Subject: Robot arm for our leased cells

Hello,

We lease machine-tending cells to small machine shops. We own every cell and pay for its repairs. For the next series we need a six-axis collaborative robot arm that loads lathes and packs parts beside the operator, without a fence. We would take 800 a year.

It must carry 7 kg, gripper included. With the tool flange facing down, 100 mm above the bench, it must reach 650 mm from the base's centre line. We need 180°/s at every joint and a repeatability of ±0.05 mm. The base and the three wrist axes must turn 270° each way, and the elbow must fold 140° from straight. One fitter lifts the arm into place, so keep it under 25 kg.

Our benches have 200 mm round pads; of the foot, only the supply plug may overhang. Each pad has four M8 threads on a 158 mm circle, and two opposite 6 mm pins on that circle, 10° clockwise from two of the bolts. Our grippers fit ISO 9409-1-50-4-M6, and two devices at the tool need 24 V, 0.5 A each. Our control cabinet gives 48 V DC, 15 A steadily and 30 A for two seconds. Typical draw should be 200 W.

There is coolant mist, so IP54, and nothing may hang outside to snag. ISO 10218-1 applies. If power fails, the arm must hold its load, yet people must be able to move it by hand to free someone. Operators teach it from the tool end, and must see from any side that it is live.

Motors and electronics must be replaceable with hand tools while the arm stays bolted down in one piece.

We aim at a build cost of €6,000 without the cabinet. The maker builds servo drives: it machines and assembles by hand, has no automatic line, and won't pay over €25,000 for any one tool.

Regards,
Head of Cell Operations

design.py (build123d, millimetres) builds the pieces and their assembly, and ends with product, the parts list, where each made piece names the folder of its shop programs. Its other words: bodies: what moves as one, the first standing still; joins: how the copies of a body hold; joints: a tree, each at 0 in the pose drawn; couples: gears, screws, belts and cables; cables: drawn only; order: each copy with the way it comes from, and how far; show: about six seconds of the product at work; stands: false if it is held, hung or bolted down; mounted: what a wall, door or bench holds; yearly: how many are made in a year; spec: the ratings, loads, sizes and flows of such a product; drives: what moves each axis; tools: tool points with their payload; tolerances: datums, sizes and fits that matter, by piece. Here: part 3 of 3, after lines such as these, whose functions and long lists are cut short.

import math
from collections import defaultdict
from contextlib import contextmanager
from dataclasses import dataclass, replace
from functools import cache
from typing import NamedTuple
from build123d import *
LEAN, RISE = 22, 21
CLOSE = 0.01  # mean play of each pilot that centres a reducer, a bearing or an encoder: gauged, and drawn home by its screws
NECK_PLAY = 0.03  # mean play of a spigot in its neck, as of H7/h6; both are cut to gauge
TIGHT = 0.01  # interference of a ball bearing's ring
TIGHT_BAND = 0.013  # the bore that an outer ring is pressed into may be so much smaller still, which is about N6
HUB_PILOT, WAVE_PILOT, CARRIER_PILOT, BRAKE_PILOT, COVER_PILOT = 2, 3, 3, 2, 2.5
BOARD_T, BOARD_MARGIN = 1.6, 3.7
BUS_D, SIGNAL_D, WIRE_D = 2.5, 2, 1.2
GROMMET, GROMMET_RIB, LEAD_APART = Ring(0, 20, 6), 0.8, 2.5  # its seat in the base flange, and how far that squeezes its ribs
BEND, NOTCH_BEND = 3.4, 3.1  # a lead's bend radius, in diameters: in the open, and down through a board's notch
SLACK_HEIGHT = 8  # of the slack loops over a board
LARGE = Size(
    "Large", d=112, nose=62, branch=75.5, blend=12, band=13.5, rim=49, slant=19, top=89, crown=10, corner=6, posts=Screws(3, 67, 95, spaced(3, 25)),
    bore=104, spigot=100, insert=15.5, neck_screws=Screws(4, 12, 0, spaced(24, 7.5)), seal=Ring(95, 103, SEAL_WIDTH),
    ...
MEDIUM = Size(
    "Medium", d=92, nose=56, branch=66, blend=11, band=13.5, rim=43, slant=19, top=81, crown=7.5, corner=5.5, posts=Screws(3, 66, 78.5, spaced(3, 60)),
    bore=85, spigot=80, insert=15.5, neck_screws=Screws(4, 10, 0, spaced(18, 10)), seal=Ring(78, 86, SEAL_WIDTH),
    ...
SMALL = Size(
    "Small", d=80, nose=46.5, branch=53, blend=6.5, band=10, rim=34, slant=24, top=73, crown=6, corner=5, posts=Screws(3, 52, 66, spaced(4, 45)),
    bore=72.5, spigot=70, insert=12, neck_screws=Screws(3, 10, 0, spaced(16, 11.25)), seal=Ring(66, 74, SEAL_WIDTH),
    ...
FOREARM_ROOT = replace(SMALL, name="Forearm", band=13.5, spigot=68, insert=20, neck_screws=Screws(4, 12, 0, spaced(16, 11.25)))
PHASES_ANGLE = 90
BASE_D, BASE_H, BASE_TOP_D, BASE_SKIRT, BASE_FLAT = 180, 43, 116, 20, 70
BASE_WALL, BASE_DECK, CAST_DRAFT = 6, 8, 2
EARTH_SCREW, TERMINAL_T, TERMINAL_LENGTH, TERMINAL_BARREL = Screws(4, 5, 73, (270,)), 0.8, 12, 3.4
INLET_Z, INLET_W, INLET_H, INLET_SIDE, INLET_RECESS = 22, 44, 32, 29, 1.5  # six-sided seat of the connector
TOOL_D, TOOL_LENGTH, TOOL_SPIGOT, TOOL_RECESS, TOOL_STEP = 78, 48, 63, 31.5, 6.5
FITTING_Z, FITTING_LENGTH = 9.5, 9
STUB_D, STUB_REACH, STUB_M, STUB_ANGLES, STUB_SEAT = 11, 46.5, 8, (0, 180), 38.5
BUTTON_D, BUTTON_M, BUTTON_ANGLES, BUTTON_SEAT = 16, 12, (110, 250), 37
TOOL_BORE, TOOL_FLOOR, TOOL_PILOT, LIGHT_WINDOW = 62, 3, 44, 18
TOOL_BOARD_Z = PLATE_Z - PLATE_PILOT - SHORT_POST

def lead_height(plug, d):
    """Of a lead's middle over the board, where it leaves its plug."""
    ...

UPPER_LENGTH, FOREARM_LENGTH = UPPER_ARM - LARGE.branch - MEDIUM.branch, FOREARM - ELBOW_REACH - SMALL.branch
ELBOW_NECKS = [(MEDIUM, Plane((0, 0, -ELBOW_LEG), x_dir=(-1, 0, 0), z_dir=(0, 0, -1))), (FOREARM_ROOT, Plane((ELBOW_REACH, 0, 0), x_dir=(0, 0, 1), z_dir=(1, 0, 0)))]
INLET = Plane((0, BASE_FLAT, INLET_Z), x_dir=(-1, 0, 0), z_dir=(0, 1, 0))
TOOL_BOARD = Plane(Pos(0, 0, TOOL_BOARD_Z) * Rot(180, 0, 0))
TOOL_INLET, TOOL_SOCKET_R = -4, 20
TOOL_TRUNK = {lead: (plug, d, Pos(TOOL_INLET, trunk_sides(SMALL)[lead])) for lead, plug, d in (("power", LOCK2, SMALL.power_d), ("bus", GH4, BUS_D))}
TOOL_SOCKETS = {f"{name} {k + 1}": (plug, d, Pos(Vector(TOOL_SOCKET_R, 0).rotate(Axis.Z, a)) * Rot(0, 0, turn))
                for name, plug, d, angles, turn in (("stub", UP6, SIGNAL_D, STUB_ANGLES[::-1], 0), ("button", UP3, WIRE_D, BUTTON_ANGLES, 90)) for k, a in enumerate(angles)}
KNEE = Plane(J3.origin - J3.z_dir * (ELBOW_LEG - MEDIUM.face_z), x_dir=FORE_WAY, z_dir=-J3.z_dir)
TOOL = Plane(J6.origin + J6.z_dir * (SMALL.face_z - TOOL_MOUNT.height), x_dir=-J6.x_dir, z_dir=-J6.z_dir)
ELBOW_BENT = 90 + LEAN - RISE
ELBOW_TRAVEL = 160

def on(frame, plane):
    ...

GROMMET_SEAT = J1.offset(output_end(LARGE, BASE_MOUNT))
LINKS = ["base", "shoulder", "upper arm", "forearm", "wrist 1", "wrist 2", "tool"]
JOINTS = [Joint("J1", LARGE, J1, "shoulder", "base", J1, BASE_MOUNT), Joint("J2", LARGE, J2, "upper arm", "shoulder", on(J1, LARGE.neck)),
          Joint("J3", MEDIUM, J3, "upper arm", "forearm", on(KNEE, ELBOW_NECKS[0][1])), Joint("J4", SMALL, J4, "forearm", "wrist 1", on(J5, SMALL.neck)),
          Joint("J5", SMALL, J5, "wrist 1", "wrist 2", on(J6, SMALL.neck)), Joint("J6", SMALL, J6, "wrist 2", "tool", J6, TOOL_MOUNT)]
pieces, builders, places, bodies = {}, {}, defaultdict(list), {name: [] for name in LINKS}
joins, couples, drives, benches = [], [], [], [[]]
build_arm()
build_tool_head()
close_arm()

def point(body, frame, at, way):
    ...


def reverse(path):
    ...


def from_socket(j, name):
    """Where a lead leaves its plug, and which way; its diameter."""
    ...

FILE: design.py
def down_notch(j, name, notch, bend):
    """Straight from a plug to the edge of its notch, and only then round a quarter turn down the lane."""
    start, way, _ = from_socket(j, name)
    edge = start + way * (notch - start.dot(way))
    return [point(j.case, j.frame, start, way), point(j.case, j.frame, edge, way), point(j.case, j.frame, edge + way * bend - Vector(0, 0, bend), (0, 0, -1))]


def beside(s, lead):
    """How far a trunk lead lies off the middle of a bore."""
    return -BUS_D / 2 if lead == "power" else s.power_d / 2


def down_tube(j, lead, d):
    """From the board round a slack loop under the cap, and through the centre tube to the output flange. Loop and tube share the joint's twist."""
    s, (start, way, _) = j.size, from_socket(j, f"tube {lead}")
    side, r, z = beside(s, lead), BEND * d, s.board_top + SLACK_HEIGHT
    out, halfway = math.copysign(1, side), j.frame.x_dir.get_signed_angle(j.turned.x_dir, j.frame.z_dir) / 2
    loop = [((r, side, z), (1, 0, 0)), ((2 * r, side + out * r, z), (0, out, 0)), ((r, side + 2 * out * r, z), (-1, 0, 0)), ((0, side + out * r, z), (0, -out, 0)), ((0, side, z - r), (0, 0, -1))]
    return [point(j.case, j.frame, start, way), *[point(j.case, j.frame, *step) for step in loop],
            point(j.case, j.frame, Vector(0, side, 0).rotate(Axis.Z, halfway), (0, 0, -1)), point(j.output, j.turned, (0, side, s.tube_z - 4), (0, 0, -1))]


def down_branch(j, lead):
    """From the board down beside the motor, and out along the middle of the branch."""
    s = j.size
    side, bend = beside(s, lead), BEND * s.power_d
    return [*down_notch(j, f"branch {lead}", s.trunk_notch, NOTCH_BEND * s.power_d),
            point(j.case, j.frame, (s.lane, side, bend), (0, 0, -1)), point(j.case, j.frame, (s.lane + bend, side, 0), (1, 0, 0))]


def tool_loop(lead):
    """From the tool board's plug and tie round a loop to the tool flange; it pays out when the plate is lifted."""
    (kind, d, mouth), face, side = TOOL_TRUNK[lead], on(TOOL, TOOL_BOARD).offset(BOARD_T), -beside(SMALL, lead)
    r, y, out, depth = BEND * SMALL.power_d, mouth.position.Y, math.copysign(1, mouth.position.Y), TOOL_BOARD_Z - BOARD_T - TOOL_FLOOR
    loop = [((TOOL_INLET, y, lead_height(kind, d)), (1, 0, 0)), ((r, y + out * r, SLACK_HEIGHT / 2), (0, out, 0.3)), ((0, y + 2 * out * r, SLACK_HEIGHT + 1), (-1, 0, 0.2)),
            ((-r, y + out * r, depth - r - 1), (0, -out, 0.1)), ((0, side, depth + 2), (0, 0, 1))]
    return [point("tool", face, *step) for step in loop]


def cable(d, colour, path):
    return {"d": d, "finish": f"{colour} plastic", "through": path}


def trunk(lead):
    """The 48 V cores, or the CAN pair with the two torque-off lines, from the base's connector to the tool board."""
    j1, j2, j3, j4, j5, j6 = JOINTS
    side, knee = (-LEAD_APART if lead == "power" else LEAD_APART), 30
    large, medium, small = (s.power_d if lead == "power" else BUS_D for s in (LARGE, MEDIUM, SMALL))
    inlet = [point("base", INLET, (-side, 0, -INLET_RECESS - 10), (0, 0, -1)), point("base", Plane.XY, (side, 18, INLET_Z), (0, -1, 0)),
             *[point("base", GROMMET_SEAT, (0, side, z), (0, 0, 1)) for z in (0, GROMMET.width)]]
    elbow = [point(j4.case, KNEE, (0, side, -knee), (0, 0, 1)), point(j4.case, KNEE, (knee, side, 0), (1, 0, 0))]
    runs = [(large, inlet + reverse(down_tube(j1, lead, large))), (large, down_branch(j1, lead) + reverse(down_tube(j2, lead, large))),
            (medium, down_branch(j2, lead) + reverse(down_branch(j3, lead))), (small, down_tube(j3, lead, small) + elbow + reverse(down_branch(j4, lead))),
            (small, down_tube(j4, lead, small) + reverse(down_branch(j5, lead))), (small, down_tube(j5, lead, small) + reverse(down_branch(j6, lead))),
            (small, down_tube(j6, lead, small) + reverse(tool_loop(lead)))]
    return [cable(d, "red" if lead == "power" else "blue", path) for d, path in runs]


def joint_leads(j):
    """From the drive board to the motor, the brake and both encoders."""
    s, leads = j.size, []
    _, way, d = from_socket(j, "motor")
    winding = Vector(s.stator.d / 2 - 1.5, 0, s.stack_top + s.winding).rotate(Axis.Z, PHASES_ANGLE)
    leads.append(cable(d, "orange", [*down_notch(j, "motor", s.motor_notch, NOTCH_BEND * d), point(j.case, j.frame, winding, way * -0.2 + Vector(0, 0, -1))]))
    reader = s.reader_z - SIGNAL_D / 2 - 0.2
    for name, z in (("brake", s.back_z + 3), ("motor encoder", reader), ("output encoder", reader)):
        start, way, d = from_socket(j, name)
        aside_by = Vector(start.X, start.Y) - way * start.dot(way)
        end = aside_by / 4 + way * (s.brake.d / 2 - 0.5 * (z == reader)) + Vector(0, 0, z)
        loop = start + way * min(BEND * BUS_D, (start.Z - z) / 2 + 1) - aside_by / 4 - Vector(0, 0, (start.Z - z) / 2)
        leads.append(cable(d, "black", [point(j.case, j.frame, start, way), point(j.case, j.frame, loop, (0, 0, -1)), point(j.case, j.frame, end, -way)]))
    return leads

def tool_leads():
    """From the two connectors and the two buttons round the head to the far side of the tool board: long enough to plug in with the plate 35 off its seat."""
    leads, fittings = [], [(a, STUB_SEAT - FITTING_LENGTH) for a in STUB_ANGLES] + [(a, BUTTON_SEAT - FITTING_LENGTH + 1.5) for a in BUTTON_ANGLES]
    for (name, (kind, d, middle)), (angle, r) in zip(TOOL_SOCKETS.items(), fittings):
        socket = TOOL_BOARD.from_local_coords(middle.position + Vector(0, 0, BOARD_T + kind.height))
        sweep, out = (math.degrees(math.atan2(socket.Y, socket.X)) - angle) % 360, Vector(1, 0, 0).rotate(Axis.Z, angle)
        for apart in (-0.7 * d, 0.7 * d) if "button" in name else (0,):  # a button has two single wires
            turns = [out.rotate(Axis.Z, a) for a in (30, sweep / 2, sweep - 35)]
            round_the_head = [point("tool", TOOL, v * (TOOL_SOCKET_R + apart) + Vector(0, 0, FITTING_Z), v.rotate(Axis.Z, 90)) for v in turns]
            leads.append(cable(d, "black", [point("tool", TOOL, out * r + out.rotate(Axis.Z, 90) * apart + Vector(0, 0, FITTING_Z), -out), *round_the_head,
                                            point("tool", TOOL, socket + Vector(apart, 0, 0), (0, 0, 1))]))
    return leads


def earth_lead():
    barrel = Vector(0, TERMINAL_LENGTH - EARTH_SCREW.pcd / 2, BASE_H - BASE_DECK - TERMINAL_BARREL / 2)
    return cable(BUS_D, "yellow", [point("base", INLET, (7, 0, -INLET_RECESS - 10), (0, 0, -1)), point("base", Plane.XY, (-14, 5, barrel.Z - 3), (0, -1, 0)), point("base", Plane.XY, barrel, (0, -1, 0))])


def hinge(name, parent, child, frame, **more):
    return {"name": name, "type": "hinge", "on": parent, "moves": child, "at": list(frame.origin), "axis": list(frame.z_dir), **more}


def travel(j):
    """The controller's limits, measured from the pose as drawn."""
    limit, pose = (ELBOW_TRAVEL, ELBOW_BENT) if j.name == "J3" else (360, {"J2": -LEAN, "J4": 90 - RISE}.get(j.name, 0))
    return [-limit - pose, limit - pose]


def copies(name):
    builder, sizes = builders[name]
    piece = builder(*sizes)
    return [place * piece for place in places[name]]


if __name__ == "__main__":
    assembly = Compound(children=[
        *copies("Large housing"),  # Large housing
        *copies("Large roller bearing outer ring"),  # Large roller bearing outer ring
        *copies("Large roller bearing inner ring"),  # Large roller bearing inner ring
        *copies("Screw M4x20"),  # Screw M4x20
        *copies("Lip seal 95x103"),  # Lip seal 95x103
        *copies("Base flange"),  # Base flange
        *copies("Dowel"),  # Dowel
        *copies("Drive pin 4x10"),  # Drive pin 4x10
        *copies("Large centre tube"),  # Large centre tube
        *copies("Screw M5x16"),  # Screw M5x16
        *copies("Large flexspline"),  # Large flexspline
        *copies("Screw M6x12"),  # Screw M6x12
        *copies("Large circular spline"),  # Large circular spline
        *copies("Screw M4x16"),  # Screw M4x16
        *copies("O-ring 85x1"),  # O-ring 85x1
        *copies("Large cable sleeve"),  # Large cable sleeve
        *copies("Large bearing plate"),  # Large bearing plate
        *copies("Wave washer 42"),  # Wave washer 42
        *copies("Bearing 6806 inner ring"),  # Bearing 6806 inner ring
        *copies("Bearing 6806 outer ring"),  # Bearing 6806 outer ring
        *copies("Lip seal 40x47"),  # Lip seal 40x47
        *copies("Large motor shaft"),  # Large motor shaft
        *copies("Large rotor"),  # Large rotor
        *copies("Large motor carrier"),  # Large motor carrier
        *copies("Large stator"),  # Large stator
        *copies("Bearing 6805 inner ring"),  # Bearing 6805 inner ring
        *copies("Bearing 6805 outer ring"),  # Bearing 6805 outer ring
        *copies("Large brake hub"),  # Large brake hub
        *copies("Snap ring 24"),  # Snap ring 24
        *copies("Large wave generator"),  # Large wave generator
        *copies("Screw M3x12"),  # Screw M3x12
        *copies("Lip seal 19x27"),  # Lip seal 19x27
        *copies("Screw M3x30"),  # Screw M3x30
        *copies("Large brake disc"),  # Large brake disc
        *copies("Large brake"),  # Large brake
        *copies("Set screw M2x4"),  # Set screw M2x4
        *copies("Shim 24"),  # Shim 24
        *copies("Large motor encoder ring"),  # Large motor encoder ring
        *copies("Snap ring 17"),  # Snap ring 17
        *copies("Shim 17"),  # Shim 17
        *copies("Large output encoder ring"),  # Large output encoder ring
        *copies("Large encoder cover"),  # Large encoder cover
        *copies("Bearing 6703 inner ring"),  # Bearing 6703 inner ring
        *copies("Bearing 6703 outer ring"),  # Bearing 6703 outer ring
        *copies("Large encoder reader"),  # Large encoder reader
        *copies("Screw M2x4"),  # Screw M2x4
        *copies("Screw M3x25"),  # Screw M3x25
        *copies("Gap pad 38x8"),  # Gap pad 38x8
        *copies("Post M3x67"),  # Post M3x67
        *copies("Large drive board"),  # Large drive board
        *copies("Power plug XT30"),  # Power plug XT30
        *copies("Signal plug 4 way"),  # Signal plug 4 way
        *copies("Motor plug MR30"),  # Motor plug MR30
        *copies("Signal plug 6 way"),  # Signal plug 6 way
        *copies("Signal plug 2 way"),  # Signal plug 2 way
        *copies("Post M3x5"),  # Post M3x5
        *copies("Large output flange"),  # Large output flange
        *copies("Upper arm tube"),  # Upper arm tube
        *copies("Sunk screw M4x12"),  # Sunk screw M4x12
        *copies("Medium housing"),  # Medium housing
        *copies("Medium roller bearing outer ring"),  # Medium roller bearing outer ring
        *copies("Medium roller bearing inner ring"),  # Medium roller bearing inner ring
        *copies("Screw M3x16"),  # Screw M3x16
        *copies("Lip seal 78x86"),  # Lip seal 78x86
        *copies("Medium output flange"),  # Medium output flange
        *copies("Drive pin 3x8"),  # Drive pin 3x8
        *copies("Medium centre tube"),  # Medium centre tube
        *copies("Medium flexspline"),  # Medium flexspline
        *copies("Screw M5x10"),  # Screw M5x10
        *copies("Medium circular spline"),  # Medium circular spline
        *copies("O-ring 70x1"),  # O-ring 70x1
        *copies("Medium cable sleeve"),  # Medium cable sleeve
        *copies("Medium bearing plate"),  # Medium bearing plate
        *copies("Wave washer 37"),  # Wave washer 37
        *copies("Lip seal 35x42"),  # Lip seal 35x42
        *copies("Medium motor shaft"),  # Medium motor shaft
        *copies("Medium rotor"),  # Medium rotor
        *copies("Medium motor carrier"),  # Medium motor carrier
        *copies("Medium stator"),  # Medium stator
        *copies("Bearing 6804 inner ring"),  # Bearing 6804 inner ring
        *copies("Bearing 6804 outer ring"),  # Bearing 6804 outer ring
        *copies("Medium brake hub"),  # Medium brake hub
        *copies("Snap ring 19"),  # Snap ring 19
        *copies("Medium wave generator"),  # Medium wave generator
        *copies("Screw M3x10"),  # Screw M3x10
        *copies("Lip seal 16x22"),  # Lip seal 16x22
        *copies("Screw M3x20"),  # Screw M3x20
        *copies("Medium brake disc"),  # Medium brake disc
        *copies("Medium brake"),  # Medium brake
        *copies("Shim 19"),  # Shim 19
        *copies("Medium motor encoder ring"),  # Medium motor encoder ring
        *copies("Snap ring 15"),  # Snap ring 15
        *copies("Shim 15"),  # Shim 15
        *copies("Medium output encoder ring"),  # Medium output encoder ring
        *copies("Medium encoder cover"),  # Medium encoder cover
        *copies("Bearing 6702 inner ring"),  # Bearing 6702 inner ring
        *copies("Bearing 6702 outer ring"),  # Bearing 6702 outer ring
        *copies("Medium encoder reader"),  # Medium encoder reader
        *copies("Gap pad 34x5"),  # Gap pad 34x5
        *copies("Post M3x66"),  # Post M3x66
        *copies("Medium drive board"),  # Medium drive board
        *copies("Power plug 6 way"),  # Power plug 6 way
        *copies("Power plug 4 way"),  # Power plug 4 way
        *copies("Sunk screw M4x10"),  # Sunk screw M4x10
        *copies("Base grommet"),  # Base grommet
        *copies("Base"),  # Base
        *copies("Base connector"),  # Base connector
        *copies("Screw M3x8"),  # Screw M3x8
        *copies("Earth terminal"),  # Earth terminal
        *copies("Screw M4x5"),  # Screw M4x5
        *copies("Elbow adapter"),  # Elbow adapter
        *copies("Forearm tube"),  # Forearm tube
        *copies("Small housing"),  # Small housing
        *copies("Small roller bearing outer ring"),  # Small roller bearing outer ring
        *copies("Small roller bearing inner ring"),  # Small roller bearing inner ring
        *copies("Lip seal 66x74"),  # Lip seal 66x74
        *copies("Small output flange"),  # Small output flange
        *copies("Drive pin 2.5x8"),  # Drive pin 2.5x8
        *copies("Small centre tube"),  # Small centre tube
        *copies("Small flexspline"),  # Small flexspline
        *copies("Screw M4x10"),  # Screw M4x10
        *copies("Small circular spline"),  # Small circular spline
        *copies("Screw M2.5x10"),  # Screw M2.5x10
        *copies("O-ring 60x1"),  # O-ring 60x1
        *copies("Small cable sleeve"),  # Small cable sleeve
        *copies("Small bearing plate"),  # Small bearing plate
        *copies("Wave washer 26"),  # Wave washer 26
        *copies("Bearing 6803 inner ring"),  # Bearing 6803 inner ring
        *copies("Bearing 6803 outer ring"),  # Bearing 6803 outer ring
        *copies("Lip seal 26x34"),  # Lip seal 26x34
        *copies("Small motor shaft"),  # Small motor shaft
        *copies("Small rotor"),  # Small rotor
        *copies("Small motor carrier"),  # Small motor carrier
        *copies("Small stator"),  # Small stator
        *copies("Bearing 6802 inner ring"),  # Bearing 6802 inner ring
        *copies("Bearing 6802 outer ring"),  # Bearing 6802 outer ring
        *copies("Small brake hub"),  # Small brake hub
        *copies("Snap ring 14"),  # Snap ring 14
        *copies("Small wave generator"),  # Small wave generator
        *copies("Lip seal 11x15"),  # Lip seal 11x15
        *copies("Screw M2.5x20"),  # Screw M2.5x20
        *copies("Small brake disc"),  # Small brake disc
        *copies("Small brake"),  # Small brake
        *copies("Screw M2.5x12"),  # Screw M2.5x12
        *copies("Shim 14"),  # Shim 14
        *copies("Small motor encoder ring"),  # Small motor encoder ring
        *copies("Snap ring 10"),  # Snap ring 10
        *copies("Shim 10"),  # Shim 10
        *copies("Small output encoder ring"),  # Small output encoder ring
        *copies("Small encoder cover"),  # Small encoder cover
        *copies("Bearing 6700 inner ring"),  # Bearing 6700 inner ring
        *copies("Bearing 6700 outer ring"),  # Bearing 6700 outer ring
        *copies("Small encoder reader"),  # Small encoder reader
        *copies("Screw M2.5x25"),  # Screw M2.5x25
        *copies("Gap pad 28x5"),  # Gap pad 28x5
        *copies("Post M3x52"),  # Post M3x52
        *copies("Small drive board"),  # Small drive board
        *copies("Sunk screw M3x10"),  # Sunk screw M3x10
        *copies("Tool flange"),  # Tool flange
        *copies("Tool body"),  # Tool body
        *copies("Tool connector"),  # Tool connector
        *copies("Teach button"),  # Teach button
        *copies("Light ring"),  # Light ring
        *copies("Tool plate"),  # Tool plate
        *copies("Tool board"),  # Tool board
        *copies("Power plug 2 way"),  # Power plug 2 way
        *copies("Upright plug 6 way"),  # Upright plug 6 way
        *copies("Upright plug 3 way"),  # Upright plug 3 way
        *copies("Small cable tie"),  # Small cable tie
        *copies("Screw M3x5"),  # Screw M3x5
        *copies("Wide seam band"),  # Wide seam band
        *copies("Medium seam band"),  # Medium seam band
        *copies("Large seam band"),  # Large seam band
        *copies("Forearm seam band"),  # Forearm seam band
        *copies("Small seam band"),  # Small seam band
        *copies("Large cable tie"),  # Large cable tie
        *copies("Large cap"),  # Large cap
        *copies("Large cap gasket"),  # Large cap gasket
        *copies("Cap screw"),  # Cap screw
        *copies("Medium cable tie"),  # Medium cable tie
        *copies("Medium cap"),  # Medium cap
        *copies("Medium cap gasket"),  # Medium cap gasket
        *copies("Small cap"),  # Small cap
        *copies("Small cap gasket"),  # Small cap gasket
    ])


# ================================================================ fits that are held closer than the machines' usual scatter
def fit(d, z, size="js6", frame=Plane.XY):
    """A round face about the z of a frame, and its band on the size as drawn: js where that is the mean size."""
    return {"at": list(frame.offset(z).origin), "d": d, "size": size}


def neck_fit(s, neck):
    return fit(s.spigot, -s.neck_row, "JS7", neck)


def spigot_fit(s, neck):
    return fit(s.spigot - NECK_PLAY, -s.neck_row, frame=neck)


def flange_fits(s):
    """The centre tube's press swells the flexspline's pilot up to its mean size."""
    return [fit(s.tube, s.hub_z, "H7"), fit(s.boss.bore - CLOSE, s.hub_z + HUB_PILOT / 2, "h6")]


def joint_fits(s):
    """The pilots that centre the reducer's three parts, the bearings' seats, and the link's neck and spigot."""
    return {f"{s.name} housing": [fit(s.roller.d + CLOSE, s.web_z - 1, "JS6"), fit(s.gear_pilot + CLOSE, s.ledge_z - 1, "JS6"), neck_fit(s, s.neck)],
            f"{s.name} output flange": [*flange_fits(s), spigot_fit(s, Plane.XY.offset(s.face_z))],
            f"{s.name} bearing plate": [fit(s.gear.d + CLOSE, s.gear_top - 1, "JS6"), fit(s.front.d + CLOSE, s.washer_z - 1, "JS6"), fit(s.stator.d - CLOSE, s.plate_top + 1)],
            f"{s.name} motor carrier": [fit(s.stator.d, s.stack_z, "JS6"), fit(s.rear.d + CLOSE, s.rear_z + 1, "JS6")],
            f"{s.name} motor shaft": [fit(s.tube_seal.d - CLOSE, s.wave_top - 1, "js5")],
            f"{s.name} encoder cover": [fit(s.steady.d - TIGHT, s.steady_top - 1, [-TIGHT_BAND, 0])]}


def tube_fits(length, first, second):
    return [spigot_fit(first, Plane.XY), spigot_fit(second, Plane((0, 0, length), z_dir=(0, 0, -1)))]


fits = {**joint_fits(LARGE), **joint_fits(MEDIUM), **joint_fits(SMALL), "Base flange": flange_fits(LARGE), "Tool flange": flange_fits(SMALL),
        "Upper arm tube": tube_fits(UPPER_LENGTH, LARGE, MEDIUM), "Forearm tube": tube_fits(FOREARM_LENGTH, FOREARM_ROOT, SMALL),
        "Elbow adapter": [neck_fit(s, neck) for s, neck in ELBOW_NECKS],
        "Tool plate": [fit(d, TOOL_LENGTH - TOOL_STEP / 2, size) for d, size in ((TOOL_SPIGOT, "h8"), (TOOL_RECESS, "H7"))]}  # ISO 9409-1

product = {
    "name": "Six-axis collaborative robot arm, 7 kg",
    "yearly": 800,
    "pieces": pieces,
    "bodies": bodies,
    "joins": joins,
    "joints": [*[hinge(j.name, LINKS[k], LINKS[k + 1], j.frame, range=travel(j)) for k, j in enumerate(JOINTS)], *[hinge(j.rotor, j.case, j.rotor, j.frame) for j in JOINTS]],
    "couples": couples,
    "drives": drives,
    "tools": [{"on": "Tool plate-1", "at": list(TOOL.offset(TOOL_LENGTH).origin), "payload_kg": 7}],
    # The control box, with the mains fuse, the 48 V supply and its 15 A time-lag fuse, the braking resistor and the two-channel stop circuit, is left out.
    # 48 V: from the box through the 40 A base connector, 5 A typical, 15 A steady, 30 A for two seconds; red leads from board to board. The planner keeps the sum
    # of all axes under 30 A, that of J3 and the wrists under 19 A, and the wrists' under 12 A; all three wrists at rated torque and full speed take 10.5 A with brakes and tool.
    # Plugs: 30 A peak as far as J2, 19.5 A into J3, and 13 A beyond a 12 A fuse on J3's board. The tool board has a 6.5 A plug and a 2 A fuse.
    # A stop is of category 1: the drives brake the arm, then the box opens both torque-off lines and cuts the 48 V, and all brakes close. Only a power failure or a fault closes them at speed,
    # and they then slip at about half the reducers' momentary limit. Without power, the lever under each cap opens its brake by hand.
    # 12 V and 3.3 V: step-down converters on each board, 0.3 A each, for gate drivers, processors, encoders and the light; a drive board has one of 3.3 V for each channel.
    # 24 V: two more on the tool board, 1 A each, one for each output of 0.6 A. Each tool connector has 24 V behind a resettable fuse of 1.1 A, ground, an output, an input and two spare poles.
    # Motors: the bridge on each joint's drive board, 27.5 A (large), 14.4 A (medium) and 8.1 A (small) in amplitude at peak torque; orange lead. Its heat goes through
    # the gap pad, the encoder cover and the carrier into the housing. Brakes: that board's brake switch, pulsed to 24 V; black lead.
    # A motor's plug fits no power socket of its board. Each phase's shunt is read by the processors' own amplifiers, through a pair of thin tracks from its pads.
    # Motor encoder: the controller's SPI; output encoder: the monitor's; black leads. The reader counts whole turns without power, and keeps the zero that is set on a fixture from base pins to tool pin.
    # Commands and the safe stop: CAN and two torque-off lines, which the box's two safety contacts feed with 48 V, 2 mA each; blue leads from board to board.
    # Each drive board has two channels, the controller and a monitor, each with its own supply, clock, encoder, current inputs and CAN transceiver. Both check position,
    # speed and torque, compare them each millisecond, and report to their own channel of the box. Each channel has a switch in the gate drivers' supply, which is closed
    # only while its line is live and its processor agrees, and which the other channel tests. Either one takes the torque off and closes the brake, without software.
    # Teach buttons and tool connectors: the tool board; black leads. Earth: from the base connector to the lug in the base; yellow lead.
    "cables": [*trunk("power"), *trunk("bus"), *[lead for j in JOINTS for lead in joint_leads(j)], *tool_leads(), earth_lead()],
    "order": benches[0],
    "show": [{"move": {"J1": -50, "J2": 55, "J3": -15, "J4": -50}, "seconds": 1.5},
             {"move": {"J2": 68, "J3": -12, "J4": -34, "J6": 90}, "seconds": 0.7},
             {"move": {"J1": 110, "J2": 25, "J3": -20, "J4": -40, "J5": 60, "J6": 200}, "seconds": 1.5},
             {"move": {"J2": 62, "J3": -8, "J4": -36, "J5": 0, "J6": 360}, "seconds": 1.2},
             {"move": {"J1": 0, "J2": 0, "J3": 0, "J4": 0, "J5": 0, "J6": 360}, "seconds": 1.4}],
    "tolerances": {name: {"features": features} for name, features in fits.items()},
    "stands": False,
    "mounted": ["Base-1"],
    "spec": {"grams": 22000, "volts": 48, "watts": 200, "ip": 54, "mates": [["Base-1", "PCD 158"], ["Tool plate-1", "PCD 50"]]},
}
